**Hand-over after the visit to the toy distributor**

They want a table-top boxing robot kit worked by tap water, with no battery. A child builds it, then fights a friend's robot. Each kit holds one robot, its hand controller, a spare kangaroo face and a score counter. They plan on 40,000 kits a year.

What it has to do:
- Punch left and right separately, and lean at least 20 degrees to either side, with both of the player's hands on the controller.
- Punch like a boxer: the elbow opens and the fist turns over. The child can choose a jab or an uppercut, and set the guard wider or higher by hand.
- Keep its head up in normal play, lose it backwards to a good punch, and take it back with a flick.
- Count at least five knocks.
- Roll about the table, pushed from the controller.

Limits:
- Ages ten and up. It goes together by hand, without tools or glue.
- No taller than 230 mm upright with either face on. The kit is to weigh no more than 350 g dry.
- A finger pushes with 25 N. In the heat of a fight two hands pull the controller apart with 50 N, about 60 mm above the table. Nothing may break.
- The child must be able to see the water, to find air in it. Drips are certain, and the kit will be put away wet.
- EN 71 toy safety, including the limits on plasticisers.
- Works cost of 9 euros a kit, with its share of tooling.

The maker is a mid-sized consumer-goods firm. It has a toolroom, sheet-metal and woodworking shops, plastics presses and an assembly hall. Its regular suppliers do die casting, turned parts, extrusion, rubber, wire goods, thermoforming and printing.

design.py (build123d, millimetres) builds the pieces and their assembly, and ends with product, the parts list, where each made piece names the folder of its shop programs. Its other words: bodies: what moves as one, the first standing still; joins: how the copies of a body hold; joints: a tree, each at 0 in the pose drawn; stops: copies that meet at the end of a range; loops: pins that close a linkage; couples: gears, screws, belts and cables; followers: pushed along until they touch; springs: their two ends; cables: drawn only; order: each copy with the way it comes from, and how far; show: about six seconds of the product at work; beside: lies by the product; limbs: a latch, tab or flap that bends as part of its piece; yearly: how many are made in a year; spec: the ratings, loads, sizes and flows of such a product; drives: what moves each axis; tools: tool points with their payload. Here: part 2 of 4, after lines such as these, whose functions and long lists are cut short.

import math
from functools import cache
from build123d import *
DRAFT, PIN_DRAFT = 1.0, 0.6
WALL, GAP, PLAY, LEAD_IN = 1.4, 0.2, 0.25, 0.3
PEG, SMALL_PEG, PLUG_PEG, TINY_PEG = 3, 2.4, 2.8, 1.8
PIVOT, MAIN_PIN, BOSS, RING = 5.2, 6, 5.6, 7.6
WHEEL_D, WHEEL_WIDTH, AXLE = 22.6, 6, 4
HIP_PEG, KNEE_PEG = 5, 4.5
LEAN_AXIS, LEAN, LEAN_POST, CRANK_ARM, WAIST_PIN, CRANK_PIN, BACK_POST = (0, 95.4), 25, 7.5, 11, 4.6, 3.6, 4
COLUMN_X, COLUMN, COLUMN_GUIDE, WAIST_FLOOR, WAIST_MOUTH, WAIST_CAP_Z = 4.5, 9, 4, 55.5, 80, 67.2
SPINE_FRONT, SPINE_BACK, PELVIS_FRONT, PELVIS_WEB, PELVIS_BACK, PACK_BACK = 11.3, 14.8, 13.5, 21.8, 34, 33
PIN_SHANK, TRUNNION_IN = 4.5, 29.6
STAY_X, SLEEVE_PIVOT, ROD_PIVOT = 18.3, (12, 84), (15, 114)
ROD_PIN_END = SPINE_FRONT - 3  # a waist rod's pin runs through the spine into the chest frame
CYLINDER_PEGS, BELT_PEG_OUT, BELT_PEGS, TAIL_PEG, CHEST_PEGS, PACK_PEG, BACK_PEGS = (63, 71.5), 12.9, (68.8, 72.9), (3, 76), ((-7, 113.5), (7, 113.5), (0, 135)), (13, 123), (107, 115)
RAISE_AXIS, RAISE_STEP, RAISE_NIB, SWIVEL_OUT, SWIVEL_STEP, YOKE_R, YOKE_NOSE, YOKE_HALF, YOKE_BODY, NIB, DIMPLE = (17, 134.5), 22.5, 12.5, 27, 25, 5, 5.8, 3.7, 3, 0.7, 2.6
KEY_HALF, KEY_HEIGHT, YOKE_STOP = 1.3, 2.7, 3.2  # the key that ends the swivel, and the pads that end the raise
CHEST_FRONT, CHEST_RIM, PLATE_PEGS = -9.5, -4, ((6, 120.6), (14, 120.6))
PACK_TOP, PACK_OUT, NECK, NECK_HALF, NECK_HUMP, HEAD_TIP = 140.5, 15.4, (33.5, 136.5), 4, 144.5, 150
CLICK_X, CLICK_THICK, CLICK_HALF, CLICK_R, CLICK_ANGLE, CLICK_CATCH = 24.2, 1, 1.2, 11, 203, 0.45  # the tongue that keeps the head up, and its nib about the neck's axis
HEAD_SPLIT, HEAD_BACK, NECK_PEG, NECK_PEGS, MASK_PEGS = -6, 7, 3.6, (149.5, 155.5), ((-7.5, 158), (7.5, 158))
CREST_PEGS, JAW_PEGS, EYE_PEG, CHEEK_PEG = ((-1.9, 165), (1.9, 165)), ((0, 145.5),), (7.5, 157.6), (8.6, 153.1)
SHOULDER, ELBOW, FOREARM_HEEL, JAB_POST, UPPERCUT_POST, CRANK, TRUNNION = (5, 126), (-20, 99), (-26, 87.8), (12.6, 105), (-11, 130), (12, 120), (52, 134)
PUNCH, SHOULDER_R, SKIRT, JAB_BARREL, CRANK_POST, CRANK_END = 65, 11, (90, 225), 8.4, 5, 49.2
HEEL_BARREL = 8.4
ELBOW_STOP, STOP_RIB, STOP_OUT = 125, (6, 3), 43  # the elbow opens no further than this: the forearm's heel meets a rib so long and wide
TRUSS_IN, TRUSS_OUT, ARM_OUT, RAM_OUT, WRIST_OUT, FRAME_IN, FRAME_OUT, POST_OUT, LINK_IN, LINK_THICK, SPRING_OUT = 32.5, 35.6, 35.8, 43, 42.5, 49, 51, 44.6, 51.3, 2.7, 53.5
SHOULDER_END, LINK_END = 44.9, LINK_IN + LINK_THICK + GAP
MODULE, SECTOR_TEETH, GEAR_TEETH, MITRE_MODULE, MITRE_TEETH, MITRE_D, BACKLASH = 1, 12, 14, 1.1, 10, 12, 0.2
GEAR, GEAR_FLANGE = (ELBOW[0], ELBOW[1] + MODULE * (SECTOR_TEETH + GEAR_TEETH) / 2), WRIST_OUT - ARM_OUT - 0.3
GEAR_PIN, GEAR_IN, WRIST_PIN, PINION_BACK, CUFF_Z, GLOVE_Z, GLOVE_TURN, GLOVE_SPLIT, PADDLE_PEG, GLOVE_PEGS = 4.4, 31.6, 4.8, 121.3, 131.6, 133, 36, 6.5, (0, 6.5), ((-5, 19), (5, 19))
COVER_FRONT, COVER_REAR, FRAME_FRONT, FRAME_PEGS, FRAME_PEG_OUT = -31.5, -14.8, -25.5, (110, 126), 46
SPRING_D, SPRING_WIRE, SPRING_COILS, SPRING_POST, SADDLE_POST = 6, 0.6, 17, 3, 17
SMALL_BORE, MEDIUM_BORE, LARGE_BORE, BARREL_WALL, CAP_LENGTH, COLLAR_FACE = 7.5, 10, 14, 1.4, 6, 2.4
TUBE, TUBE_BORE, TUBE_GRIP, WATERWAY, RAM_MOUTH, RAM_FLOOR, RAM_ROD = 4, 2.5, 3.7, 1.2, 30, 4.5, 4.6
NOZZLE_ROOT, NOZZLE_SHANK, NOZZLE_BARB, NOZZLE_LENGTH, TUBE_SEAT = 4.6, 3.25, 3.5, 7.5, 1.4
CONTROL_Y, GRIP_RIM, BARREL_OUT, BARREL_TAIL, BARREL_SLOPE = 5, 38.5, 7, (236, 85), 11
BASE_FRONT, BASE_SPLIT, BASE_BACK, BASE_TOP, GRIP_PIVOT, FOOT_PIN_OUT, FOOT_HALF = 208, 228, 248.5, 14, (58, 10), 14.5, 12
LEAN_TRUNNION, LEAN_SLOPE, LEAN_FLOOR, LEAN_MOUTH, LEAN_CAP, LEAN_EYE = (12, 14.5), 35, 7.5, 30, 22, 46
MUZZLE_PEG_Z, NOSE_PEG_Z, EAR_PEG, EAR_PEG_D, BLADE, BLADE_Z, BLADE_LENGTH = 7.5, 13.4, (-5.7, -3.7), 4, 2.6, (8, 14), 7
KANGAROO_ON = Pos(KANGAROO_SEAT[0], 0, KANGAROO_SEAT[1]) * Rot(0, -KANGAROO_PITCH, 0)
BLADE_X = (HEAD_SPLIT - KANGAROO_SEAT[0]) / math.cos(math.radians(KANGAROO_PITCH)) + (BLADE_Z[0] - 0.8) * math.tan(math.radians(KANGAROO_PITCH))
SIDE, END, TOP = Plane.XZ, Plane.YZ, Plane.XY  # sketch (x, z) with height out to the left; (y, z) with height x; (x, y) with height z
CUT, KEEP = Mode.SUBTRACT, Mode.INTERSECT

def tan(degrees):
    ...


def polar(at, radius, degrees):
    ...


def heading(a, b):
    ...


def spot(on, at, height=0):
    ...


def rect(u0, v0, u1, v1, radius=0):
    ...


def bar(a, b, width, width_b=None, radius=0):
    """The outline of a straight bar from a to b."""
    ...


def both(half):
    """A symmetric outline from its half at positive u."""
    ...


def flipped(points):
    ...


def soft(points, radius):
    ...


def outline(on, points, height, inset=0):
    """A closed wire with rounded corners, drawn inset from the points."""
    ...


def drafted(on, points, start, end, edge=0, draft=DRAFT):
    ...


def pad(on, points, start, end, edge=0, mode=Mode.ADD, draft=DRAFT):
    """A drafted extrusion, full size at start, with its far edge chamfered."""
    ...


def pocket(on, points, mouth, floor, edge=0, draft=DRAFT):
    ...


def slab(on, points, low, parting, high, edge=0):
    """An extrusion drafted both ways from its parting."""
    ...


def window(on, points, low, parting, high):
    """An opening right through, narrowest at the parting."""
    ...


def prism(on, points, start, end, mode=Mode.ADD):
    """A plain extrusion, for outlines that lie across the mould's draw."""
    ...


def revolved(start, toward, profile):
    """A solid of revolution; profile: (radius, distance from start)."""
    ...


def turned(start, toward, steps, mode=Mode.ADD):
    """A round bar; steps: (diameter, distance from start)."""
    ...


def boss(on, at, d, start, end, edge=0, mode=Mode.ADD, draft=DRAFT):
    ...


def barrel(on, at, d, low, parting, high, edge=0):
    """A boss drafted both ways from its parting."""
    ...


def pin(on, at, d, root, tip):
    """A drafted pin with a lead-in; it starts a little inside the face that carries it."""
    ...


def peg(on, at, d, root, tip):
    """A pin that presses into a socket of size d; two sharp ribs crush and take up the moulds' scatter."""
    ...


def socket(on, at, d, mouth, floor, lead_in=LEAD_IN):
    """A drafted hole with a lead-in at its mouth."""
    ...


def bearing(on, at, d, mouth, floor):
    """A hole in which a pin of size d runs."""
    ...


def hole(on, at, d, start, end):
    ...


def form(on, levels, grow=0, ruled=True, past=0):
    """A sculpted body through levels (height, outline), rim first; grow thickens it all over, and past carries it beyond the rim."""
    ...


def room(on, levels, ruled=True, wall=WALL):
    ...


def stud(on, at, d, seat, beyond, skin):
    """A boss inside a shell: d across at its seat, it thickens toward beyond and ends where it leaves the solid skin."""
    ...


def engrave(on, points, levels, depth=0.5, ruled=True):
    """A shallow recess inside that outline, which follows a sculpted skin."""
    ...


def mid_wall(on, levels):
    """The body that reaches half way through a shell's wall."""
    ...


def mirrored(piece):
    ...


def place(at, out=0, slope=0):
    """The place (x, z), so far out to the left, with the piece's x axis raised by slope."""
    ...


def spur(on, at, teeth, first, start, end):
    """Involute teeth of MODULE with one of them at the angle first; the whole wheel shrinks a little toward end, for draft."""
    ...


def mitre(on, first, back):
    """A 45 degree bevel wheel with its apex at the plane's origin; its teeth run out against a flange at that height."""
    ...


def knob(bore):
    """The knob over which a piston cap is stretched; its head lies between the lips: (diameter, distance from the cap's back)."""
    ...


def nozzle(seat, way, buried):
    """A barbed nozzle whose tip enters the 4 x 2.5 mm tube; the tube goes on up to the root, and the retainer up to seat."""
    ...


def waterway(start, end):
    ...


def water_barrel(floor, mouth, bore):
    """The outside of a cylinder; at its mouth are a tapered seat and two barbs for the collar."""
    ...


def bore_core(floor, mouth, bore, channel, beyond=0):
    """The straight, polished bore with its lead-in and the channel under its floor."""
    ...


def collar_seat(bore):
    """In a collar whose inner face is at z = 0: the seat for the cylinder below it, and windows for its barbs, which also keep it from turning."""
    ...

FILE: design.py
# ---------------------------------------------------------------- trunk

def make_spine():
    plate = both([(4.6, 90, 2), (6, 100), (7, 109, 2), (18.5, 110.5, 2), (19, 124.5, 2), (22.6, 128, 1), (22.6, 134.5, 2), (19.5, 142.8, 2), (13.5, 142.8, 2), (12, 139.5, 1)])
    half = (WAIST_PIN + PLAY) / 2
    slot = (CRANK_ARM - half - GAP, CRANK_ARM / math.cos(math.radians(LEAN)) + half + GAP)
    z, slot_front = LEAN_AXIS[1], COLUMN_X + COLUMN / 2 + 0.3
    with BuildPart() as part:
        pad(END, plate, SPINE_BACK, SPINE_FRONT)
        pad(END, rect(2, z - 4.5, slot[1] + 1.9, z + 4.5, 3.5), SPINE_BACK, SPINE_FRONT)
        pad(END, rect(slot[0] - 1.9, z - 4.3, slot[1] + 1.7, z + 4.3, 3.3), SPINE_FRONT, slot_front)  # takes the crank pin's whole length
        barrel(END, LEAN_AXIS, LEAN_POST + 4.2, SPINE_FRONT, SPINE_BACK, PELVIS_WEB - GAP)
        pad(END, rect(-BACK_POST - 0.15, 102.8, BACK_POST + 0.15, 119.2, 3.5), SPINE_BACK, PACK_BACK)
        pocket(END, rect(slot[0], z - half, slot[1], z + half, 2.2), slot_front, SPINE_BACK, draft=PIN_DRAFT)
        bearing(END, LEAN_AXIS, LEAN_POST, PELVIS_WEB - GAP, SPINE_FRONT)
        for at in CHEST_PEGS:
            socket(END, at, PEG, SPINE_FRONT, SPINE_BACK)
        for height in BACK_PEGS:
            socket(END, (0, height), KNEE_PEG, PACK_BACK, SPINE_BACK)
        for way in (1, -1):
            axis = (way * RAISE_AXIS[0], RAISE_AXIS[1])
            for setting, side in ((0, -1), (2 * RAISE_STEP, 1)):  # the yoke's end stops
                ends = [polar(polar(RAISE_AXIS, reach, setting), side * (YOKE_BODY + YOKE_STOP / 2), setting + 90) for reach in (2.2, 5.2)]
                pad(END, [(way * y, height) for y, height, _ in bar(*ends, YOKE_STOP)], SPINE_FRONT, SPINE_FRONT - 3.5, draft=PIN_DRAFT)
            bearing(END, axis, AXLE, SPINE_FRONT, SPINE_BACK)
            bearing(END, (way * ROD_PIVOT[0], ROD_PIVOT[1]), PEG, SPINE_BACK, SPINE_FRONT)
            socket(END, (way * PACK_PEG[0], PACK_PEG[1]), PEG, SPINE_BACK, SPINE_FRONT)
            for k in range(3):  # the three raise settings
                dimple = polar(axis, -way * RAISE_NIB, way * k * RAISE_STEP)
                turned(spot(END, dimple, SPINE_FRONT), spot(END, dimple, SPINE_BACK), [(DIMPLE + GAP, 0), (DIMPLE + GAP - 2, 1)], CUT)
    return part.part


def make_chest_frame():
    front = both([(17, 110.5, 2), (22.5, 117, 2), (23, 139, 2), (19, 143, 2), (13, 140.5, 1), (7, 134.5, 2)])
    with BuildPart() as part:
        pad(END, front, CHEST_RIM, CHEST_FRONT, 1.5)
        pad(END, both([(16, 110.6, 2), (19, 115, 2), (19, 120.5, 1)]), CHEST_RIM, SPINE_FRONT)
        pocket(END, both([(15, 112.3, 1), (17.2, 115.5, 1), (17.2, 118.4, 0.5)]), SPINE_FRONT, CHEST_FRONT + 1.8)
        pocket(END, both([(20.8, 122.8, 1), (20.8, 129.5, 1), (11, 130.5, 1), (5, 131, 1)]), CHEST_RIM, CHEST_FRONT + 1.8)
        pad(END, rect(-2.3, 131, 2.3, 137.5, 1.5), CHEST_RIM, SPINE_FRONT)
        for at in CHEST_PEGS:
            if at[0]:
                pad(END, rect(at[0] - 2.3, at[1] - 2.3, at[0] + 2.3, at[1] + 2.3, 0.8), CHEST_FRONT + 1.8, SPINE_FRONT)
            peg(END, at, PEG, SPINE_FRONT, SPINE_BACK - 0.2)
        for way in (1, -1):
            axis = (way * RAISE_AXIS[0], RAISE_AXIS[1])
            boss(END, axis, 7.6, CHEST_RIM, -1.3)
            bearing(END, axis, AXLE, -1.3, CHEST_FRONT + 1.2)
            boss(END, (way * ROD_PIVOT[0], ROD_PIVOT[1]), PEG + PLAY, SPINE_FRONT, ROD_PIN_END - GAP, mode=CUT, draft=PIN_DRAFT)  # round the waist rod's pin
            boss(END, axis, 4, CHEST_FRONT, CHEST_FRONT - 0.7, 0.3)
            pocket(END, [(way * 6.5, 131.8), (way * 13, 131.8), (way * 13, 138), (way * 11.5, 137.2)], CHEST_FRONT, CHEST_FRONT + 2.2)
            for y, z in PLATE_PEGS:
                socket(END, (way * y, z), SMALL_PEG, CHEST_FRONT, CHEST_FRONT + 4.3)
    return part.part


@cache
def make_left_chest_plate():
    levels = [(CHEST_FRONT, [(0.7, 110.6), (15, 110.6), (22.6, 116.5), (23.3, 128), (0.7, 128)]),
              (-12.8, [(0.8, 111), (13.5, 111), (19.5, 116.8), (20.2, 127.6), (0.8, 127.6)]),
              (-15, [(1.1, 112.2), (10, 112.2), (13.5, 117.3), (14, 126), (1.1, 126)]),
              (-16.2, [(2.4, 115), (5.5, 115), (7.5, 118), (7.5, 123), (2.4, 123)])]
    levels = [(x, soft(flipped(points), 1.2)) for x, points in levels]
    with BuildPart() as part:
        add(form(END, levels, ruled=False))
        engrave(END, flipped(bar((10.4, 128.6), (8, 121.4), 1.2)), levels, ruled=False)
        add(form(END, [(CHEST_FRONT, rect(-9, 122, -2.2, 132, 2.5)), (-13, rect(-8.6, 122.2, -2.4, 131.6, 2.4)), (-15.7, rect(-7.6, 122.4, -3, 126.5, 1.5))]))
        pocket(END, flipped([(2.3, 112.4, 1), (13, 112.4, 1), (18.2, 117.3, 1), (18.6, 126.2, 1), (2.3, 126.2, 1)]), CHEST_FRONT, CHEST_FRONT - 2.9, 0.8)
        pocket(END, rect(-21.6, 119, -20.2, 125.5, 0.5), -15, CHEST_FRONT)
        for y, z in PLATE_PEGS:
            boss(END, (-y, z), 4, CHEST_FRONT - 2.9, CHEST_FRONT)
            peg(END, (-y, z), SMALL_PEG, CHEST_FRONT, CHEST_FRONT + 4)
    return part.part


def make_right_chest_plate():
    return mirrored(make_left_chest_plate())


def make_yoke():
    """The raise axis is x; the swivel's barrel stands toward -y, with three notches in its front."""
    swivel, front, back, bore = (SHOULDER[0], RAISE_AXIS[0] - SWIVEL_OUT), -1.1, SPINE_FRONT - GAP, MAIN_PIN + PLAY
    with BuildPart() as part:
        slab(TOP, [(front, -3.6), (2, -3.6), (2.4, -7), (8, -7), (back, -3.6), (back, 3), (front, 3)], -YOKE_BODY, 0, YOKE_BODY, 0.6)
        for ahead in (0, YOKE_NOSE - YOKE_R):  # thicker in front
            barrel(TOP, (swivel[0] - ahead, swivel[1]), 2 * YOKE_R, -YOKE_HALF, 0, YOKE_HALF)
        slab(TOP, rect(back - 1.1, 2, back, RAISE_NIB + 1.9), -2.3, 0, 2.3)  # the tongue that holds the raise setting
        turned((back - 0.1, RAISE_NIB, 0), (20, RAISE_NIB, 0), [(DIMPLE + 2 * (0.1 + GAP), 0), (DIMPLE - 2 * NIB, 0.1 + GAP + NIB)])
        pin(END, (0, 0), AXLE, front, front - 5)
        pin(END, (0, 0), AXLE, back, SPINE_BACK - 0.2)
        window(TOP, rect(1.2, -1.8, back - 2.2, 1.2, 0.8), -4, 0, 4)
        turned((*swivel, -YOKE_HALF), (*swivel, 0), [(bore + 0.5, 0), (bore + 0.08, 0.25), (bore, YOKE_HALF), (bore + 0.08, 2 * YOKE_HALF - 0.25), (bore + 0.5, 2 * YOKE_HALF)], CUT)
        cheek = lambda way, r: polar(polar(swivel, r, way * SWIVEL_STEP - 90), KEY_HALF, way * (SWIVEL_STEP + 90) - 90)
        for way in (1, -1):  # the truss's key swings in the lower gap, whichever way up the yoke lies
            pocket(TOP, [cheek(1, 1), cheek(1, 7), cheek(-1, 7), cheek(-1, 1)], way * YOKE_HALF, way * (YOKE_HALF - KEY_HEIGHT), draft=PIN_DRAFT)
        for k in (-1, 0, 1):
            way = 180 + k * SWIVEL_STEP
            window(TOP, [polar(swivel, YOKE_NOSE - 0.85, way), polar(swivel, YOKE_NOSE + 0.3, way - 10), polar(swivel, YOKE_NOSE + 0.3, way + 10)], -4, 0, 4)
    return part.part


PACK_JOINT = ((18.6, 136.8), (32.6, 124.4))


def pack_half():
    side = [(SPINE_BACK, 120), (33, 120, 1), (37, 124, 1), (37, 137.8, 1), (34.3, PACK_TOP, 1), (SPINE_BACK, PACK_TOP)]
    stop = polar(NECK, 3.55, -80)
    add(drafted(SIDE, side, PACK_PEG[0], 0))
    pad(SIDE, side, PACK_PEG[0], PACK_OUT, 1.6)
    pocket(SIDE, [(16.5, 121.7), (32.3, 121.7), (35.3, 124.7), (35.3, 136.3), (32.8, 138.8), (16.5, 138.8)], 0, 11.4)
    pocket(SIDE, [(12, 125.5), (29.5, 125.5, 4.5), (29.5, 135, 4.5), (12, 135)], PACK_OUT, 13.1, 1.4)
    for slot in (((31.5, 135), (33.5, 136.5)), ((31.3, 125.3), (33.6, 123.8))):
        pocket(SIDE, bar(*slot, 1.3, radius=0.6), PACK_OUT, PACK_OUT - 0.7)
    boss(SIDE, NECK, 6.4, 11.5, NECK_HALF + GAP)
    for at in PACK_JOINT:
        pad(SIDE, rect(at[0] - 3, at[1] - 3, at[0] + 3, at[1] + 3, 2.2), 11.5, 0)
    pad(SIDE, bar(polar(polar(stop, 1, -80), -2, 10), polar(polar(stop, 1, -80), 2, 10), 2), 11.5, 0)
    beak = [polar(NECK, CLICK_R - CLICK_CATCH, CLICK_ANGLE - 6), polar(NECK, CLICK_R + 0.3, CLICK_ANGLE + 2), (22, 131.7), (19.5, 134.6), (21.2, 136.4)]
    pad(SIDE, beak, 0, 11.5, draft=-PIN_DRAFT)  # the neck lever's nib clicks under it
    pocket(SIDE, rect(22.1, 138, 28.5, 143), 0, CLICK_HALF + 0.4)
    socket(SIDE, (24.2, 137.3), 1.8, PACK_OUT, PACK_OUT - 0.9, 0.1)
    pocket(SIDE, [(27.5, 143), (27.5, 135), polar(stop, -5, 10), polar(stop, 6, 10), (40, 143)], 0, NECK_HALF + GAP, draft=PIN_DRAFT)
    bearing(SIDE, NECK, AXLE, NECK_HALF + GAP, 10)
    peg(END, (-PACK_PEG[0], PACK_PEG[1]), PEG, SPINE_BACK, SPINE_FRONT + 0.2)


def make_left_pack():
    with BuildPart() as part:
        pack_half()
        for at in PACK_JOINT:
            socket(SIDE, at, PEG, 0, 12)
    return part.part


def make_right_pack():
    with BuildPart() as part:
        pack_half()
        for at in PACK_JOINT:
            peg(SIDE, at, PEG, 0, -4.5)
            socket(SIDE, at, 2.2, PACK_OUT, 1.5)
    return mirrored(part.part)


def make_back_plate():
    with BuildPart() as part:
        pad(END, both([(4, 92, 2), (9, 103, 2), (9, 119.5, 1)]), PACK_BACK, PACK_BACK + 2.8, 1)
        for k in range(5):
            pad(END, rect(-5, 104 + 3 * k, 5, 105.6 + 3 * k), PACK_BACK + 2.8, PACK_BACK + 4, 0.3)
        for height in BACK_PEGS:
            peg(END, (0, height), KNEE_PEG, PACK_BACK, PACK_BACK - 5)
    return part.part


# ---------------------------------------------------------------- head

def make_neck_lever():
    edge = polar(NECK, 3.5, 70)  # its back lies on the pack's stop when the head is knocked over
    hump = [(22.5, NECK_HUMP, 3), (30, NECK_HUMP, 1.5), (*polar(edge, 3.5, 160), 1)]  # deepens the lever where it bears the falling head, and comes down behind the pack
    side = [(HEAD_BACK, 145.5), (HEAD_BACK, 159), (9.5, 159, 1), (14.5, 149, 3), *hump, polar(edge, 1, 160), NECK, (30.3, 135.5), (28, PACK_TOP + 0.05, 1.5), (13, PACK_TOP + 0.05)]
    with BuildPart() as part:
        slab(SIDE, side, -NECK_HALF, 0, NECK_HALF, 0.5)
        barrel(SIDE, NECK, 6.5, -NECK_HALF, 0, NECK_HALF)
        x, z = polar(NECK, CLICK_R, CLICK_ANGLE)
        tongue = [(CLICK_X, PACK_TOP + 0.8), (CLICK_X, z + 2.2), (x, z), (CLICK_X, z - 1.2), (CLICK_X + CLICK_THICK, z - 1.2), (CLICK_X + CLICK_THICK, PACK_TOP + 0.8)]
        slab(SIDE, tongue, -CLICK_HALF, 0, CLICK_HALF)  # lets go at about 12 N mm: more than the robot's own glove leans with, less than a punch
        for way in (1, -1):
            pin(SIDE, NECK, AXLE, way * NECK_HALF, way * 9.5)
            socket(SIDE, NECK, 1.6, way * 9.5, way * 1, 0.1)
            pocket(SIDE, [(8.6, 146.3), (8.6, 156), (13.3, 147.3), (21, 143), (21, 142.1), (13.5, 142.1)], way * NECK_HALF, way * 1)
        for z in NECK_PEGS:
            peg(END, (0, z), NECK_PEG, HEAD_BACK, HEAD_BACK - 4.5)
    return part.part


def head_levels(rows):
    return [(x, both(soft(half, 1.2))) for x, half in rows]


HEAD_RIM = [(8.6, 139.8), (14.3, 149), (14.3, 170), (10, 176)]
FACE = head_levels([(HEAD_SPLIT, HEAD_RIM),
                    (-12, [(8.4, 139.9), (14.1, 149.4), (14.1, 168.2), (9.8, 174.7)]),
                    (-16.7, [(8.1, 140), (13.2, 150), (13.6, 165.5), (9.5, 172.8)]),
                    (-20.3, [(7.2, 140.3), (9.9, 150.4), (10.6, 164), (8.6, 170.3)]),
                    (-23.2, [(3, 142.5), (3.6, 151.2), (5.4, 162.8), (4.8, 168)])])
SKULL = head_levels([(HEAD_SPLIT, HEAD_RIM),
                     (-1, [(8.3, 140.4), (14.1, 149.3), (14.1, 169.6), (9.8, 175.8)]),
                     (3, [(7.5, 141.6), (13.2, 150), (13.2, 168), (9, 174.4)]),
                     (5.6, [(6.2, 143.2), (11.3, 150.8), (11.3, 166), (7.4, 171.8)]),
                     (HEAD_BACK, [(4.2, 145), (8, 151.5), (8, 163.5), (4.8, 168.5)])])
HEAD_SIDE = HEAD_RIM[1][0]
CLIP_Z, CLIP_BAR, CLIP_ARM, CLIP_TAB, CLIP_BARB = (155, 163.5), HEAD_SPLIT - 0.2, 8, 2.6, 0.55


def make_head_core():
    with BuildPart() as part:
        add(form(END, SKULL))
        room(END, SKULL)
        for way in (1, -1):  # loops that the mask's barbs catch
            inner, outer = way * (HEAD_SIDE + 0.1), way * (HEAD_SIDE + 1.4)
            pocket(END, rect(way * (HEAD_SIDE - 2.2), CLIP_Z[0], way * (HEAD_SIDE + 1), CLIP_Z[1]), HEAD_SPLIT, HEAD_SPLIT + CLIP_TAB + 0.3)
            pad(END, rect(inner, CLIP_Z[0] - 1.4, outer, CLIP_Z[1] + 1.4), CLIP_BAR, CLIP_BAR - 1.5, 0.3)
            for z in (CLIP_Z[0] - 1.4, CLIP_Z[1]):
                pad(END, rect(inner, z, outer, z + 1.4), CLIP_BAR, HEAD_SPLIT + 0.1, draft=0)
                pad(END, rect(inner - way, z, outer, z + 1.4), HEAD_SPLIT + 0.1, HEAD_SPLIT + 4, draft=2)
        pad(END, rect(-3.2, NECK_PEGS[0] - 3.2, 3.2, NECK_PEGS[1] + 3.2, 3), HEAD_BACK - 1, HEAD_BACK - 5)
        for z in NECK_PEGS:
            socket(END, (0, z), NECK_PEG, HEAD_BACK, HEAD_BACK - 5)
        for at in MASK_PEGS:
            stud(END, at, 5.4, HEAD_SPLIT, HEAD_BACK, mid_wall(END, SKULL))
            bearing(END, at, PEG, HEAD_SPLIT, 3.5)
        for way in (1, -1):  # notches under the crest, for the kangaroo mask's ear sockets
            pocket(END, [(way * 2.4, 172.4, 1.5), (way * 9, 172.4, 1.5), (way * 10.1, 174.6), (way * 10.1, 178), (way * 2.4, 178)], HEAD_SPLIT - 0.1, 0.8)
        low, high = (spot(Plane(KANGAROO_ON), (BLADE_X, 0), z).Z for z in BLADE_Z)
        add(drafted(END, rect(-BLADE / 2 - WALL, low - WALL, BLADE / 2 + WALL, high + WALL, 1), HEAD_SPLIT, HEAD_BACK, 0, -PIN_DRAFT) & mid_wall(END, SKULL))
        pocket(END, rect(-BLADE / 2, low - 0.1, BLADE / 2, high + 0.1), HEAD_SPLIT, 3, draft=PIN_DRAFT)  # for the kangaroo mask's blade
    return part.part


def face_x(at):
    """How far forward the face's skin lies at (y, z)."""
    return min(point.X for point, _ in form(END, FACE).find_intersection_points(Axis((-40, *at), (1, 0, 0))))


def make_face():
    trims = [*((at, SMALL_PEG) for at in CREST_PEGS + JAW_PEGS), *(((way * y, z), TINY_PEG) for way in (1, -1) for y, z in (EYE_PEG, CHEEK_PEG))]
    with BuildPart() as part:
        add(form(END, FACE))
        room(END, FACE)
        for way in (1, -1):  # each barb has a 40 degree back, and its arm bends by 1.3 per cent: the face pulls off with about 25 N
            barb = [(-0.4, -1.2), (-0.4, -0.15), (0.4, CLIP_BARB), (1.1, CLIP_BARB), (CLIP_TAB, -0.1), (CLIP_TAB, -1.15)]
            prism(TOP, [(HEAD_SPLIT + x, way * (HEAD_SIDE + y)) for x, y in barb], CLIP_Z[0] + 0.4, CLIP_Z[1] - 0.4)
            for z in (CLIP_Z[0] - 0.8, CLIP_Z[1] - 0.3):  # slits that free the arm
                pocket(END, rect(way * (HEAD_SIDE - 2.6), z, way * (HEAD_SIDE + 1), z + 1.1), HEAD_SPLIT, HEAD_SPLIT - CLIP_ARM, draft=PIN_DRAFT)
        for at in MASK_PEGS:
            stud(END, at, 4, HEAD_SPLIT, -24, mid_wall(END, FACE))
            pin(END, at, PEG, HEAD_SPLIT, HEAD_SPLIT + 4.5)
        for at, d in trims:
            stud(END, at, d + 2, -17.3, -24, mid_wall(END, FACE))
        for at, d in trims:
            socket(END, at, d, -23.3, -17.3)
    return part.part


def face_trim(points, proud, pegs, d):
    """A plate that lies on the face inside that outline, on pegs."""
    with BuildPart() as part:
        add(form(END, FACE, proud))
        pad(END, points, HEAD_SPLIT - 4, -28, mode=KEEP, draft=PIN_DRAFT)
        add(form(END, FACE, 0.1, past=1), mode=CUT)
        for at in pegs:
            start = face_x(at) - 0.8
            peg(END, at, d + 2 * tan(PIN_DRAFT) * (-23.3 - start), start, -17.8)
    return part.part


def make_jaw():
    return face_trim(both([(9, 136), (18, 146), (18, 153), (14, 151.5), (9.8, 148.3), (8.9, 144.1), (4.9, 144.1), (3.4, 148.8)]), 1.4, JAW_PEGS, SMALL_PEG)


@cache
def make_left_eye():
    return face_trim(flipped([(1.8, 154.4), (3.5, 154.2), (9.8, 156.4), (9.9, 161.4), (1.8, 155.8)]), 1.5, [(-EYE_PEG[0], EYE_PEG[1])], TINY_PEG)


def make_right_eye():
    return mirrored(make_left_eye())


@cache
def make_left_cheek():
    return face_trim(flipped([(3, 153.2), (4.8, 151.2), (11.8, 152.4), (12.7, 158), (10.4, 157), (10.3, 154.8), (4.5, 153.5)]), 1.2, [(-CHEEK_PEG[0], CHEEK_PEG[1])], TINY_PEG)


def make_right_cheek():
    return mirrored(make_left_cheek())


def make_crest():
    sweep = [(-1, [(0, 174), (10.2, 175.6), (8.4, 179.4)]),
             (-9, [(0, 172), (10.1, 174.4), (8.3, 178.6)]),
             (-17, [(0, 168), (10, 171.8), (8.2, 176.7)]),
             (-23.3, [(0, 160), (9.9, 166.2), (8, 174)])]
    visor = [sweep[-1], (-26.6, [(0, 160.4), (8.9, 166.3), (6.4, 172.2)]), (-29.6, [(0, 169), (4.2, 169.4), (4, 170.4)])]
    with BuildPart() as part:
        add(form(END, [(x, both(half)) for x, half in sweep], ruled=False))
        add(form(END, [(x, both(half)) for x, half in visor]))
        add(form(END, FACE, 0.1), mode=CUT)
        add(Solid.make_loft([outline(END, FACE[0][1], HEAD_SPLIT, -0.1), outline(END, FACE[0][1], 0, -0.2)], True), mode=CUT)
        pocket(END, rect(-4, 167, 4, 170.5, 1), -19, -27.2, 0.6, 3)
        for at in CREST_PEGS:
            peg(END, at, SMALL_PEG, -23.3, -18.5)
    return part.part


# ---------------------------------------------------------------- arms

RAM_SLOPE, RAM_LENGTH, LINK_LENGTH = heading(CRANK, TRUNNION), math.dist(CRANK, TRUNNION), math.dist(FOREARM_HEEL, JAB_POST)
RAM_STROKE = math.dist(polar(SHOULDER, math.dist(SHOULDER, CRANK), heading(SHOULDER, CRANK) - PUNCH), TRUNNION) - RAM_LENGTH
YOKE_LOW = RAISE_AXIS[1] - YOKE_HALF - GAP
TONGUE_X, TONGUE_HALF = SHOULDER[0] - YOKE_NOSE - GAP, 3.2

@cache
def make_left_truss():
    """Carries the shoulder pin, the cylinder's trunnion and the post for the jab."""
    x, z = SHOULDER
    chord = lambda t, v: polar(polar(TRUNNION, -t, RAM_SLOPE), v, RAM_SLOPE + 90)
    block = lambda ahead, behind: rect(x - 3.8 + ahead, z - 4.2 + behind, x + 3.8 - behind, YOKE_LOW - ahead)
    swivel_top = RAISE_AXIS[1] + YOKE_HALF + GAP
    stop = [polar(SHOULDER, SHOULDER_R + reach, SKIRT[0] - PUNCH) for reach in (-3, 0.8)]
    with BuildPart() as part:
        pad(SIDE, [chord(0, 4.2), chord(36, 4.2), (x + 3, z + 3.5), (x, z - 4), (8.5, 106), (16, 103.5), (18.5, 117), chord(30, -4.2), chord(0, -4.2)], TRUSS_IN, TRUSS_OUT)
        for t in (6, 14, 22):
            pocket(SIDE, [chord(t, 2.6), chord(t + 7, 2.6), chord(t + 3.5, -1.8)], TRUSS_OUT + 0.1, TRUSS_IN)
            pocket(SIDE, [chord(t + 5.3, -2.6), chord(t + 9.7, -2.6), chord(t + 7.5, 0.2)], TRUSS_OUT + 0.1, TRUSS_IN)
        for side in (1, -1):  # flanges behind the chords
            for start, end, depth in ((3, 21, 1.6), (20, 30, 3)):
                pad(SIDE, [chord(start, side * 2.7), chord(end, side * 2.7), chord(end, side * 4.2), chord(start, side * 4.2)], TRUSS_IN, TRUSS_IN - depth)
        barrel(SIDE, TRUNNION, 9.4, TRUNNION_IN, TRUSS_IN, TRUSS_OUT)
        for t in (15, 30.5):  # eyes on the upper chord
            boss(SIDE, chord(t, 3.8), 3.8, TRUSS_IN, TRUSS_OUT + 0.6, 0.2)
            socket(SIDE, chord(t, 3.8), 1.7, TRUSS_OUT + 0.6, TRUSS_IN + 1, 0.1)
        add(form(SIDE, [(out, block(tan(DRAFT) * abs(out - SWIVEL_OUT), tan(DRAFT) * abs(out - TRUSS_IN))) for out in (SWIVEL_OUT - 3.8, SWIVEL_OUT, TRUSS_IN, TRUSS_OUT)]))
        tongue = [(TONGUE_X - 1.4, z - 3.7), (x - 2.4, z - 3.7), (x - 2.4, z - 1.7), (TONGUE_X, z - 1.7), (TONGUE_X, swivel_top - 2), (TONGUE_X - 1.4, swivel_top - 2)]
        slab(SIDE, tongue, SWIVEL_OUT - TONGUE_HALF, SWIVEL_OUT, SWIVEL_OUT + TONGUE_HALF)
        nib = [(TONGUE_X - 0.1, -SWIVEL_OUT - 0.8), (TONGUE_X + GAP + NIB - 0.1, -SWIVEL_OUT), (TONGUE_X - 0.1, -SWIVEL_OUT + 0.8)]
        prism(TOP, nib, RAISE_AXIS[1] - 1.2, RAISE_AXIS[1] + 1.2)  # holds the swivel setting
        turned((x, -SWIVEL_OUT, YOKE_LOW), (x, -SWIVEL_OUT, swivel_top), [(MAIN_PIN, -0.5), (MAIN_PIN, swivel_top - YOKE_LOW - LEAD_IN), (MAIN_PIN - 2 * LEAD_IN, swivel_top - YOKE_LOW)])
        pad(SIDE, rect(x - KEY_HALF, YOKE_LOW - 0.8, x + KEY_HALF, YOKE_LOW + KEY_HEIGHT), SWIVEL_OUT + 1, SWIVEL_OUT + YOKE_R, draft=PIN_DRAFT)
        peg(TOP, (x, -SWIVEL_OUT), PLUG_PEG, swivel_top, swivel_top + 2.4)
        pin(SIDE, SHOULDER, MAIN_PIN, TRUSS_OUT, SHOULDER_END)
        barrel(SIDE, JAB_POST, JAB_BARREL, TRUSS_IN - 1, TRUSS_IN, POST_OUT)
        pad(SIDE, [*stop, chord(33.5, 3.6), (x + 6, z + 1)], TRUSS_IN, TRUSS_OUT)  # the upper arm's skirt lands here at full punch
        pin(SIDE, JAB_POST, PIVOT, POST_OUT, LINK_END)
        socket(SIDE, SHOULDER, 3.8, SWIVEL_OUT - 3.8, TRUSS_OUT - 1.5)
        socket(SIDE, SHOULDER, PLUG_PEG, SHOULDER_END, TRUSS_OUT + 1)
        socket(SIDE, JAB_POST, 4.8, TRUSS_IN - 1, POST_OUT - 1.6)
        socket(SIDE, JAB_POST, PLUG_PEG, LINK_END, POST_OUT)
        bearing(SIDE, TRUNNION, MAIN_PIN, TRUSS_OUT, TRUNNION_IN)
    return part.part


def make_right_truss():
    return mirrored(make_left_truss())


@cache
def make_left_upper_arm():
    beam = [(-17, 102), (-11, 107, 3), (-10.6, 115, 2), (-7.5, 123), (-3, 119), (-0.5, 113, 2), (-6, 103, 4), (-16, 95)]
    fan = [(-10.8, 111, 1), (-9.5, 122), (2, 124), (8, 117), (-3.5, 108.5, 2)]
    face = ARM_OUT + 3.6
    fin = lambda t, v: polar(polar(JAB_POST, JAB_BARREL / 2 + v, 150), t, 60)
    hood = lambda r: [SHOULDER, *(polar(SHOULDER, r, a) for a in range(75, 226, 15))]
    opened = heading(ELBOW, FOREARM_HEEL) + ELBOW_STOP
    past_heel = lambda t: polar(polar(ELBOW, math.dist(ELBOW, FOREARM_HEEL), opened), HEEL_BARREL / 2 - GAP + t, opened + 90)
    with BuildPart() as part:
        spur(SIDE, ELBOW, SECTOR_TEETH, 90, GEAR_IN - GAP, ARM_OUT - 1)
        boss(SIDE, ELBOW, 8.6, ARM_OUT - 1, ARM_OUT)
        boss(SIDE, ELBOW, 14, GEAR_IN - GAP, 28.2, 0.6)
        pad(SIDE, beam, ARM_OUT, GEAR_IN - GAP)
        pad(SIDE, [polar(SHOULDER, r, a) for r, way in ((SHOULDER_R - 0.05, 1), (SHOULDER_R - 1.6, -1)) for a in range(SKIRT[0], SKIRT[1] + 1, 15)[::way]], ARM_OUT, TRUSS_IN)  # the drum's skirt
        pad(SIDE, fan, ARM_OUT, face - 0.6, 0.6)
        pad(SIDE, bar(past_heel(0), past_heel(STOP_RIB[0]), STOP_RIB[1], radius=0.5), ARM_OUT, STOP_OUT, 0.3)  # keeps the elbow short of the link's dead centre
        pocket(SIDE, [(-9.3, 108, 1), (-9, 115), (-7.2, 118), (-2.4, 113, 1), (-6.8, 105, 1)], GEAR_IN - GAP, ARM_OUT - 0.8)
        turned(spot(SIDE, SHOULDER, ARM_OUT), spot(SIDE, SHOULDER, 60), [(2 * SHOULDER_R, 0), (2 * SHOULDER_R - 0.1, 3), (2 * SHOULDER_R - 1.4, 3.7), (10, 4.8)])
        turned(spot(SIDE, SHOULDER, face), spot(SIDE, SHOULDER, 60), [(10.4, 0), (10.1, 2.6), (8.8, SHOULDER_END - GAP - face)])
        pad(SIDE, bar(SHOULDER, UPPERCUT_POST, 11, 6), ARM_OUT, face + 1.4, 0.6)
        add(form(SIDE, [(ARM_OUT + 2.9, hood(SHOULDER_R - 0.1)), (POST_OUT - 2.2, hood(SHOULDER_R - 0.2)), (POST_OUT - 0.3, hood(SHOULDER_R - 4))]))
        pocket(SIDE, [polar(SHOULDER, r, a) for r, way in ((SHOULDER_R - 2.2, 1), (4.6, -1)) for a in range(100, 201, 20)[::way]], ARM_OUT, POST_OUT - 3)
        boss(SIDE, UPPERCUT_POST, 6.4, ARM_OUT, POST_OUT)
        pin(SIDE, UPPERCUT_POST, PIVOT, POST_OUT, LINK_END)
        pad(SIDE, [fin(-3, 0), fin(11, 0), fin(11, 5.4), fin(-3, 5.4)], ARM_OUT, face + 1, 0.3)  # lands on the jab post in guard
        for v in (1, 3.2):
            pocket(SIDE, [fin(-1.8, v), fin(7, v), fin(7, v + 1.2), fin(-1.8, v + 1.2)], face + 1, ARM_OUT + 1.4)
        boss(SIDE, CRANK, 7, ARM_OUT, RAM_OUT - 2 - GAP)
        pin(SIDE, CRANK, CRANK_POST, RAM_OUT - 2 - GAP, CRANK_END)
        pin(SIDE, ELBOW, MAIN_PIN, ARM_OUT, FRAME_OUT + GAP)
        socket(SIDE, ELBOW, 7, 28.2, 33, 1.4)
        socket(SIDE, ELBOW, 2.6, 33, 44)
        socket(SIDE, ELBOW, PLUG_PEG, FRAME_OUT + GAP, 45.6)
        socket(SIDE, UPPERCUT_POST, PLUG_PEG, LINK_END, ARM_OUT + 1.5)
        bearing(SIDE, SHOULDER, MAIN_PIN, ARM_OUT, SHOULDER_END)
        socket(SIDE, CRANK, PLUG_PEG, CRANK_END, ARM_OUT + 1.5)
    return part.part


def make_right_upper_arm():
    return mirrored(make_left_upper_arm())


def wrist_bore(beyond=0):
    d, low = WRIST_PIN + PLAY, PINION_BACK
    return revolved((ELBOW[0], -WRIST_OUT, low), (ELBOW[0], -WRIST_OUT, 200), [(0, 0), (d / 2, 0), (d / 2 + (CUFF_Z + beyond - low) * tan(PIN_DRAFT), CUFF_Z + beyond - low), (0, CUFF_Z + beyond - low)])


@cache
def make_left_forearm():
    x, rear = ELBOW[0], -14.6
    plate = [(FRAME_FRONT, CUFF_Z), (rear, CUFF_Z, 0.8), (rear, 117, 1), (-15.6, 113, 1), (-15.6, 97, 2), (-22, 87), (-28, 90), (FRAME_FRONT, 96)]
    gear_face = WRIST_OUT - 2.2
    with BuildPart() as part:
        pad(SIDE, plate, FRAME_IN, FRAME_OUT, 0.4)
        pad(SIDE, rect(FRAME_FRONT, PINION_BACK + GAP, rear - 0.6, CUFF_Z, 1), FRAME_IN, 38.2, draft=PIN_DRAFT)
        pocket(SIDE, rect(-22.5, 123, -16.8, 129, 0.8), FRAME_OUT, 46.3)
        pad(SIDE, rect(-18.3, 105.9, -16.1, 110), FRAME_OUT, 56.4, 0.4)  # the latch in the cover's side clip
        pad(SIDE, rect(-23.6, 121.3, rear - 0.5, 122.5), FRAME_OUT, FRAME_OUT + 0.7, 0.2)
        boss(SIDE, ELBOW, 9.6, FRAME_IN, ARM_OUT + GAP)
        barrel(SIDE, FOREARM_HEEL, HEEL_BARREL, 40.4, FRAME_IN, LINK_IN - GAP)
        pad(SIDE, bar(ELBOW, FOREARM_HEEL, 3), FRAME_IN, 42)
        pad(SIDE, rect(FRAME_FRONT, 107.6, x + 2.8, GEAR[1] + 1), FRAME_IN, WRIST_OUT + 0.8)
        pocket(SIDE, rect(-23.5, 109, -18.5, 111.6), FRAME_OUT, 45.5)
        boss(SIDE, GEAR, 5.4, FRAME_IN, gear_face)
        pin(SIDE, GEAR, GEAR_PIN, gear_face, GEAR_IN + 0.6)
        peg(SIDE, GEAR, PLUG_PEG, GEAR_IN + 0.6, GEAR_IN - 1.8)
        pin(SIDE, FOREARM_HEEL, PIVOT, LINK_IN - GAP, LINK_END)
        peg(SIDE, FOREARM_HEEL, PLUG_PEG, LINK_END, LINK_END + 2.4)
        for z in FRAME_PEGS:
            peg(END, (-FRAME_PEG_OUT, z), PEG, FRAME_FRONT + 0.1, COVER_FRONT + 1.6)
        bearing(SIDE, ELBOW, MAIN_PIN, ARM_OUT + GAP, FRAME_OUT)
        socket(SIDE, FOREARM_HEEL, 4.6, 40.4, 49.5, 0.8)
        add(wrist_bore(), mode=CUT)
    return part.part


def make_right_forearm():
    return mirrored(make_left_forearm())


@cache
def make_left_forearm_cover():
    inner, outer, low, rear = 36.2, 53, 92.4, COVER_REAR
    back = FRAME_FRONT - 0.05
    rounded = ((rear, 0), (COVER_FRONT + 3, 0.2), (COVER_FRONT + 1.4, 0.6), (COVER_FRONT + 0.4, 1.5), (COVER_FRONT, 2.8))
    body = lambda d: flipped([(inner + 2 + d, low + d, 1.5), (outer - 2 - d, low + d, 1.5), (outer - d, 96 + d, 2), (outer - d, CUFF_Z - min(d, 0.26)), (inner + d, CUFF_Z - min(d, 0.26)), (inner + d, 96 + d, 2)])
    with BuildPart() as part:
        add(form(END, [(x, body(d)) for x, d in rounded]))
        add(form(END, [(COVER_FRONT + 3.5, rect(-outer + 0.3, low + 0.5, -inner - 0.3, 112.5, 3)), (COVER_FRONT - 0.6, rect(-outer + 0.8, low + 1, -inner - 0.8, 110.8, 3)),
                       (COVER_FRONT - 1.9, rect(-outer + 1.8, low + 2, -inner - 1.8, 109.2, 2.6)), (COVER_FRONT - 2.4, rect(-outer + 3.4, low + 3.5, -inner - 3.4, 108, 2))]))
        for z in (123, 126.4, 129.8):  # cuff ribs
            add(form(END, [(x - 0.5 * (d > 0), rect(-outer - 0.5 + d, z + (rear - x) / 90, -inner + 0.5 - d, z + 1.4 - (rear - x) / 90)) for x, d in rounded]))
        for z in (104, 107.2, 110.4):  # fins of the side clip
            add(form(END, [(rear, rect(-57, z, -outer + 1, z + 1.5)), (-21, rect(-56.8, z + 0.1, -outer + 1, z + 1.4)), (-27, rect(-outer - 0.2, z + 0.2, -outer + 1, z + 1.3))]))
        pad(END, rect(-56.4, 104.6, -outer + 1, 111.3), rear - 3.8, rear - 5.2)
        pocket(END, rect(-58, 105.55, -outer + 2, 110.35), rear, rear - 3.8)  # for the forearm's latch
        pocket(END, rect(-outer + 1.5, low - 2, -inner - 1.5, CUFF_Z - 1.3), rear, COVER_FRONT + 1.6, 1.2)
        pocket(END, rect(-outer + 1.5, CUFF_Z - 3, -inner - 1.5, CUFF_Z + 2), rear, FRAME_FRONT - GAP)
        prism(SIDE, [(-10, low - 1), (-24.6, low - 1), (-27.4, 103), (-28.6, 112), (-27.6, 121.5), (-10, 122)], 30, WRIST_OUT, CUT)
        prism(SIDE, [(-10, low - 1), (-22.5, low - 1), (-25, 97), (-25, 103.6), (-10, 103.9)], WRIST_OUT, 60, CUT)
        prism(SIDE, [(-10, 112.4), (-21, 112.7), (-24, 116), (-24.8, 133), (-10, 133)], WRIST_OUT, 60, CUT)
        for z in FRAME_PEGS:
            boss(END, (-FRAME_PEG_OUT, z), BOSS, COVER_FRONT + 1, back)
        boss(END, (-FRAME_PEG_OUT, FRAME_PEGS[0]), 5.4, COVER_FRONT + 1, COVER_FRONT - 3.2, 0.3)
        socket(END, (-FRAME_PEG_OUT, FRAME_PEGS[0]), PEG, back, COVER_FRONT - 3.2)
        socket(END, (-FRAME_PEG_OUT, FRAME_PEGS[1]), PEG, back, COVER_FRONT + 1.3)
    return part.part


def make_right_forearm_cover():
    return mirrored(make_left_forearm_cover())


def make_elbow_gear():
    """A spur wheel, a flange and a bevel wheel in one; the bevel's apex is the origin, and z points in toward the trunk."""
    flange, back = GEAR_FLANGE, WRIST_OUT - GEAR_IN
    with BuildPart() as part:
        mitre(TOP, 90, flange)
        boss(TOP, (0, 0), MODULE * (GEAR_TEETH + 1.8), flange, flange + 1)
        spur(TOP, (0, 0), GEAR_TEETH, -90 + 180 / GEAR_TEETH, flange + 1, back)
        boss(TOP, (0, 0), 10.4, back, back + 0.8, 0.3)
        boss(TOP, (0, 0), 6.5, 4.6, 3.4)
        socket(TOP, (0, 0), RING + 0.4, back + 0.8, back - 0.8, 0.1)
        socket(TOP, (0, 0), GEAR_PIN + PLAY, 3.4, back, 0.1)
    return part.part


WRIST_PEG, WRIST_FLAT = 3.6, 1.2  # the flat is measured from the pin's axis


def make_wrist_pinion():
    """The bevel's apex is the origin; a flat in the bore drives the wrist pin."""
    back = PINION_BACK - GEAR[1]
    with BuildPart() as part:
        mitre(TOP, -90 + 180 / MITRE_TEETH, GEAR_FLANGE)
        boss(TOP, (0, 0), MITRE_D + 0.3, GEAR_FLANGE, back, 0.4)
        socket(TOP, (0, 0), WRIST_PEG, back, 4)
        pad(TOP, rect(-1.6, -WRIST_FLAT, 1.6, -2.6), back - 3, back - 0.4, draft=0)
    return part.part


def make_wrist_pin():
    """The glove's underside is z = 0."""
    seat = PINION_BACK - GLOVE_Z
    with BuildPart() as part:
        turned((0, 0, 0), (0, 0, -1), [(WRIST_PIN, -3.5), (WRIST_PIN, 0.1), (7, 0.1), (7, GLOVE_Z - CUFF_Z - GAP), (WRIST_PIN, GLOVE_Z - CUFF_Z - GAP), (WRIST_PIN, -seat)])
        peg(TOP, (0, 0), WRIST_PEG, seat, seat - 4.2)
        prism(TOP, rect(-3, -WRIST_FLAT, 3, -3), seat - 0.2, seat - 5, CUT)
        slab(SIDE, rect(-3.4, 3, 3.4, PADDLE_PEG[1] + 3.4, 2.5), -1.5, 0, 1.5)
        socket(SIDE, PADDLE_PEG, PEG, 1.5, -1.5)
    return part.part


def fist(side, low, high, radius):
    """The glove's outline, seen square to the back of the hand."""
    return both([(side - 3.4, low, radius / 2), (side, low + 9, 14), (side, high, radius)])


@cache
def make_left_glove_back():
    levels = [(GLOVE_SPLIT, fist(13, 0, 27, 3)), (9.5, fist(12.9, 0.1, 26.7, 3)), (12.2, fist(12.6, 0.4, 24.2, 3)), (13.2, fist(11.8, 1.6, 22.6, 2.6)), (14, fist(8.5, 6, 18, 2))]
    strap = [(GLOVE_SPLIT, rect(-13.9, 16, 13.9, 28.8, 2.5)), (8.8, rect(-13.8, 16.8, 13.8, 28.6, 2.5)), (10.6, rect(-13.7, 19.2, 13.7, 27.3, 2.5)), (12.9, rect(-13.3, 23, 13.3, 25, 0.9))]
    with BuildPart() as part:
        add([form(SIDE, levels), form(SIDE, strap)])
        pad(SIDE, rect(-2.2, 2, 2.2, 11, 0.5), 12, 14.8, 0.3)  # buckle
        for z in (1.8, 9.8):
            pad(SIDE, rect(-3, z, 3, z + 1.4, 0.4), 12, 15.4, 0.3)
        pocket(SIDE, rect(-0.8, 3.6, 0.8, 9.4), 14.8, 13.8)
        for way in (1, -1):  # the strap's rivets
            turned((way * 14, -8.5, 20.4), (0, -8.5, 20.4), [(3.4, 0), (2.4, 0.38)], CUT)
        room(SIDE, levels)
        boss(SIDE, PADDLE_PEG, 4.6, 12.6, 1.5)
        peg(SIDE, PADDLE_PEG, PEG, 1.5, -1.4)
        for at in GLOVE_PEGS:
            boss(SIDE, at, 4, 13, GLOVE_SPLIT)
            peg(SIDE, at, PEG, GLOVE_SPLIT, GLOVE_SPLIT - 5)
        pad(SIDE, rect(-WRIST_PIN / 2, 0.05, WRIST_PIN / 2, WALL), GLOVE_SPLIT, WRIST_PIN / 2 + 0.1, draft=0.5)
    return part.part


def make_right_glove_back():
    return mirrored(make_left_glove_back())


@cache
def make_left_glove_palm():
    palm = [(GLOVE_SPLIT, fist(13, 0, 27, 3)), (0.5, fist(12.7, 0.2, 26.7, 3)), (-2.8, fist(11.7, 0.8, 25.4, 3)), (-4.6, fist(9.5, 2.4, 23, 2.5))]
    fingers = [(GLOVE_SPLIT, rect(-13.4, 12.4, 13.4, 27.5, 3)), (0, rect(-13.2, 12.6, 13.2, 27.3, 3)), (-4, rect(-12.7, 13, 12.7, 26.1, 3)), (-7, rect(-11.7, 14.2, 11.7, 23.6, 3)), (-8.2, rect(-9.5, 16, 9.5, 20.8, 2))]
    neck = WRIST_PIN / 2 + 0.1
    thumb = lambda inset: [(-13.7 + inset, 11.6, 1), (-13.4 + inset, 8, 2), (-10.4 + inset / 2, 1.2 + inset / 2, 1), (-2.8, 3 + inset / 4, 1), (-2.8, 9.6, 2), (-5.5, 11.6, 1)]
    with BuildPart() as part:
        add([form(SIDE, levels) for levels in (palm, fingers, [(GLOVE_SPLIT, thumb(0)), (0, thumb(0.2)), (-3.6, thumb(1.4)), (-5.8, thumb(4.4))])])
        for way in (1, -1):  # the crease of the fingers
            pocket(SIDE, rect(way * 12.6, 15.6, way * 15, 16.9), -8, 4, draft=PIN_DRAFT)
        room(SIDE, palm)
        add(form(SIDE, [(1, rect(-10.2, 14.2, 10.2, 23.6, 2)), (-5.4, rect(-9.9, 15, 9.9, 22.6, 2)), (-6.7, rect(-8.8, 16.6, 8.8, 20.2, 1.5))]), mode=CUT)
        boss(SIDE, PADDLE_PEG, 4, -3.4, -1.5)
        for at in GLOVE_PEGS:
            boss(SIDE, at, BOSS, -6.9, GLOVE_SPLIT)
            socket(SIDE, at, PEG, GLOVE_SPLIT, -6)
        prism(TOP, [(-neck - GAP, -GLOVE_SPLIT - 1), (-neck, neck, 2), (neck, neck, 2), (neck + GAP, -GLOVE_SPLIT - 1)], -1, 3.6, CUT)
    return part.part


def make_right_glove_palm():
    return mirrored(make_left_glove_palm())


def make_link():
    """From the forearm's heel along x; it lies in z = 0."""
    half = LINK_THICK / 2
    with BuildPart() as part:
        turned((0, 0, 0), (1, 0, 0), [(LINK_THICK - 0.1, 3), (LINK_THICK - 0.1, 6), (3.2, 8), (3.2, 26), (4.8, 26.5), (4.8, LINK_LENGTH - 6), (LINK_THICK - 0.1, LINK_LENGTH - 4.4), (LINK_THICK - 0.1, LINK_LENGTH - 3)])
        for x, hub in ((0, -half), (LINK_LENGTH, POST_OUT + GAP - LINK_IN - half)):
            barrel(TOP, (x, 0), 8.4, hub, 0, half, 0.3)
            bearing(TOP, (x, 0), PIVOT, hub, half)
    return part.part


RAM_NOZZLE = 5.5


def ram_bore(beyond=0):
    return bore_core((-RAM_FLOOR, 0, 0), (-RAM_MOUTH, 0, 0), SMALL_BORE, RAM_FLOOR + RAM_NOZZLE, beyond)


def ram_waterway(beyond=0):
    return waterway((RAM_NOZZLE, 0, 0), (RAM_NOZZLE + NOZZLE_LENGTH + beyond, 0, 0))


def make_arm_cylinder():
    """The trunnion is the y axis; the mouth is toward -x."""
    half, tip = RAM_OUT - ARM_OUT, TRUNNION_IN - GAP - RAM_OUT
    with BuildPart() as part:
        water_barrel((-RAM_FLOOR, 0, 0), (-RAM_MOUTH, 0, 0), SMALL_BORE)
        barrel(SIDE, (0, 0), RING, -half, 0, half + 2, 0.4)
        pin(SIDE, (0, 0), MAIN_PIN, -half, tip)
        nozzle((RAM_NOZZLE, 0, 0), (1, 0, 0), 3)
        socket(SIDE, (0, 0), PLUG_PEG, tip, -2.4)
        socket(SIDE, (0, 0), 4.6, half + 2, 2.4)
        add([ram_bore(), ram_waterway()], mode=CUT)
    return part.part


RAM_CAP = RAM_FLOOR + 0.6 + CAP_LENGTH  # the cap's back, ahead of the trunnion


def spring_post(at, out):
    """A post toward -y for the spring's loop, with a head that keeps it on."""
    clear = SPRING_D / 2 + GAP
    turned(at, Vector(at) - Vector(0, 1, 0), [(SPRING_POST, out - clear - 1), (SPRING_POST, out + clear), (4.2, out + clear), (4.2, out + clear + 1.2)])


ROD_CHEEK = CRANK_END - GAP - RAM_OUT


def rod_bore(beyond=0):
    """Through both cheeks of the rod's fork, for the upper arm's crank post."""
    r, length = (CRANK_POST + PLAY) / 2, ROD_CHEEK + 2
    return revolved((0, 2, 0), (0, 0, 0), [(0, -beyond), *[(r + LEAD_IN, -beyond)] * bool(beyond), (r + LEAD_IN, 0), (r, LEAD_IN), (r - length * tan(PIN_DRAFT), length), (0, length)])


def make_arm_rod():
    """From its fork along x; the fork's second cheek is on the outer side."""
    length, bridge = RAM_LENGTH - RAM_CAP, (7.4, 9.8)
    with BuildPart() as part:
        turned((0, 0, 0), (1, 0, 0), [(3.8, 1), (3.8, 7), (RAM_ROD, 8), (RAM_ROD, length)])
        turned((length, 0, 0), (length + 1, 0, 0), knob(SMALL_BORE))
        for start, end in ((-2, 2), (ROD_CHEEK - 2, ROD_CHEEK)):
            turned(spot(SIDE, (0, 0), start), spot(SIDE, (0, 0), end), [(RING - 0.5, 0), (RING, 0.25), (RING, end - start - 0.25), (RING - 0.5, end - start)])
        slab(TOP, [(1, 0.3 - ROD_CHEEK), (bridge[1], 0.3 - ROD_CHEEK, 1), (bridge[1], 0), (bridge[0], 0), (bridge[0], 1.7 - ROD_CHEEK, 0.6), (1, 1.7 - ROD_CHEEK)], -2.6, 0, 2.6)
        add(rod_bore(), mode=CUT)
    return part.part


def make_crank_plug():
    """Presses into the crank post, keeps the rod on it and carries the spring's loop; it stands toward -y."""
    with BuildPart() as part:
        turned((0, 0, 0), (0, -1, 0), [(6.6, 0), (6.6, 0.7), (6, 1)])
        spring_post((0, 0, 0), SPRING_OUT - CRANK_END)
        peg(SIDE, (0, 0), PLUG_PEG, 0, -6.5)
    return part.part


def make_saddle():
    """The cylinder's collar, with a cheek that carries the spring's fixed post; z points out of the mouth."""
    post_z, post = SADDLE_POST - RAM_MOUTH, SPRING_OUT - RAM_OUT
    with BuildPart() as part:
        pad(TOP, rect(-6.4, -6.6, 6.4, 6.6, 4), -4, 2, 0.6)
        pad(TOP, both([(4.8, -7.2, 0.5), (6.2, -4, 0.3), (4.6, -3.6), (3, -5.4)]), -3, post_z - 3, draft=PIN_DRAFT)
        collar_seat(SMALL_BORE)
        hole(TOP, (0, 0), RAM_ROD + PLAY, -1, 3)
        spring_post((0, 0, post_z), post)
        turned((0, -post - SPRING_D / 2 - GAP - 1.2, post_z), (0, 0, post_z), [(2.6, 0), (2, 0.2)], CUT)
    return part.part


# Both lengths are the gap between the posts: the free one is the closed coils, and what each loop's inside leaves beside its post
SPRING_LENGTH = RAM_LENGTH - SADDLE_POST - SPRING_POST
SPRING_FREE = (SPRING_COILS + 1) * SPRING_WIRE + 2 * (SPRING_D - 2 * SPRING_WIRE - SPRING_POST)


def make_spring():
    with BuildPart() as part:
        Cylinder(SPRING_D / 2, SPRING_LENGTH, align=(Align.CENTER, Align.CENTER, Align.MIN))
        Cylinder(SPRING_D / 2 - SPRING_WIRE, SPRING_LENGTH, align=(Align.CENTER, Align.CENTER, Align.MIN), mode=CUT)
    return part.part


# ---------------------------------------------------------------- controller

BARREL = Plane(place(BARREL_TAIL, 0, -BARREL_SLOPE) * SIDE.location)  # along a grip's cylinder, from its tail
LEAN_PIN = polar(LEAN_TRUNNION, LEAN_EYE, LEAN_SLOPE)
BRACKET_X, BRACKET_SEAT = BASE_SPLIT - 4.5, LEAN_PIN[0] + 4.5
KEEPER_PEG, FIN_SEAT, MASTER_TAIL, TONGUE, TOE = 6.2, 8.2, 5.8, 5, FOOT_PIN_OUT
TOE_ROOT, TOE_TIP = (4.6, 10.2), (4.8, 7.4)  # the right grip's toe: heights of its lower and upper face
FOOT_PEGS, FOOT_PEG_LENGTH = ((-FOOT_PIN_OUT, 8.7), (-3, 4.2)), 3.8  # the left grip's: (y, z), on two axes against rocking


def grip_tilt(way):
    """How far the right grip turns when the waist master's rod is at the end of its stroke."""
    base, arm = math.dist(GRIP_PIVOT, LEAN_TRUNNION), math.dist(GRIP_PIVOT, LEAN_PIN)
    corner = lambda rod: math.degrees(math.acos((base ** 2 + arm ** 2 - rod ** 2) / (2 * base * arm)))
    return corner(LEAN_EYE) - corner(LEAN_EYE - way * CRANK_ARM * tan(LEAN))
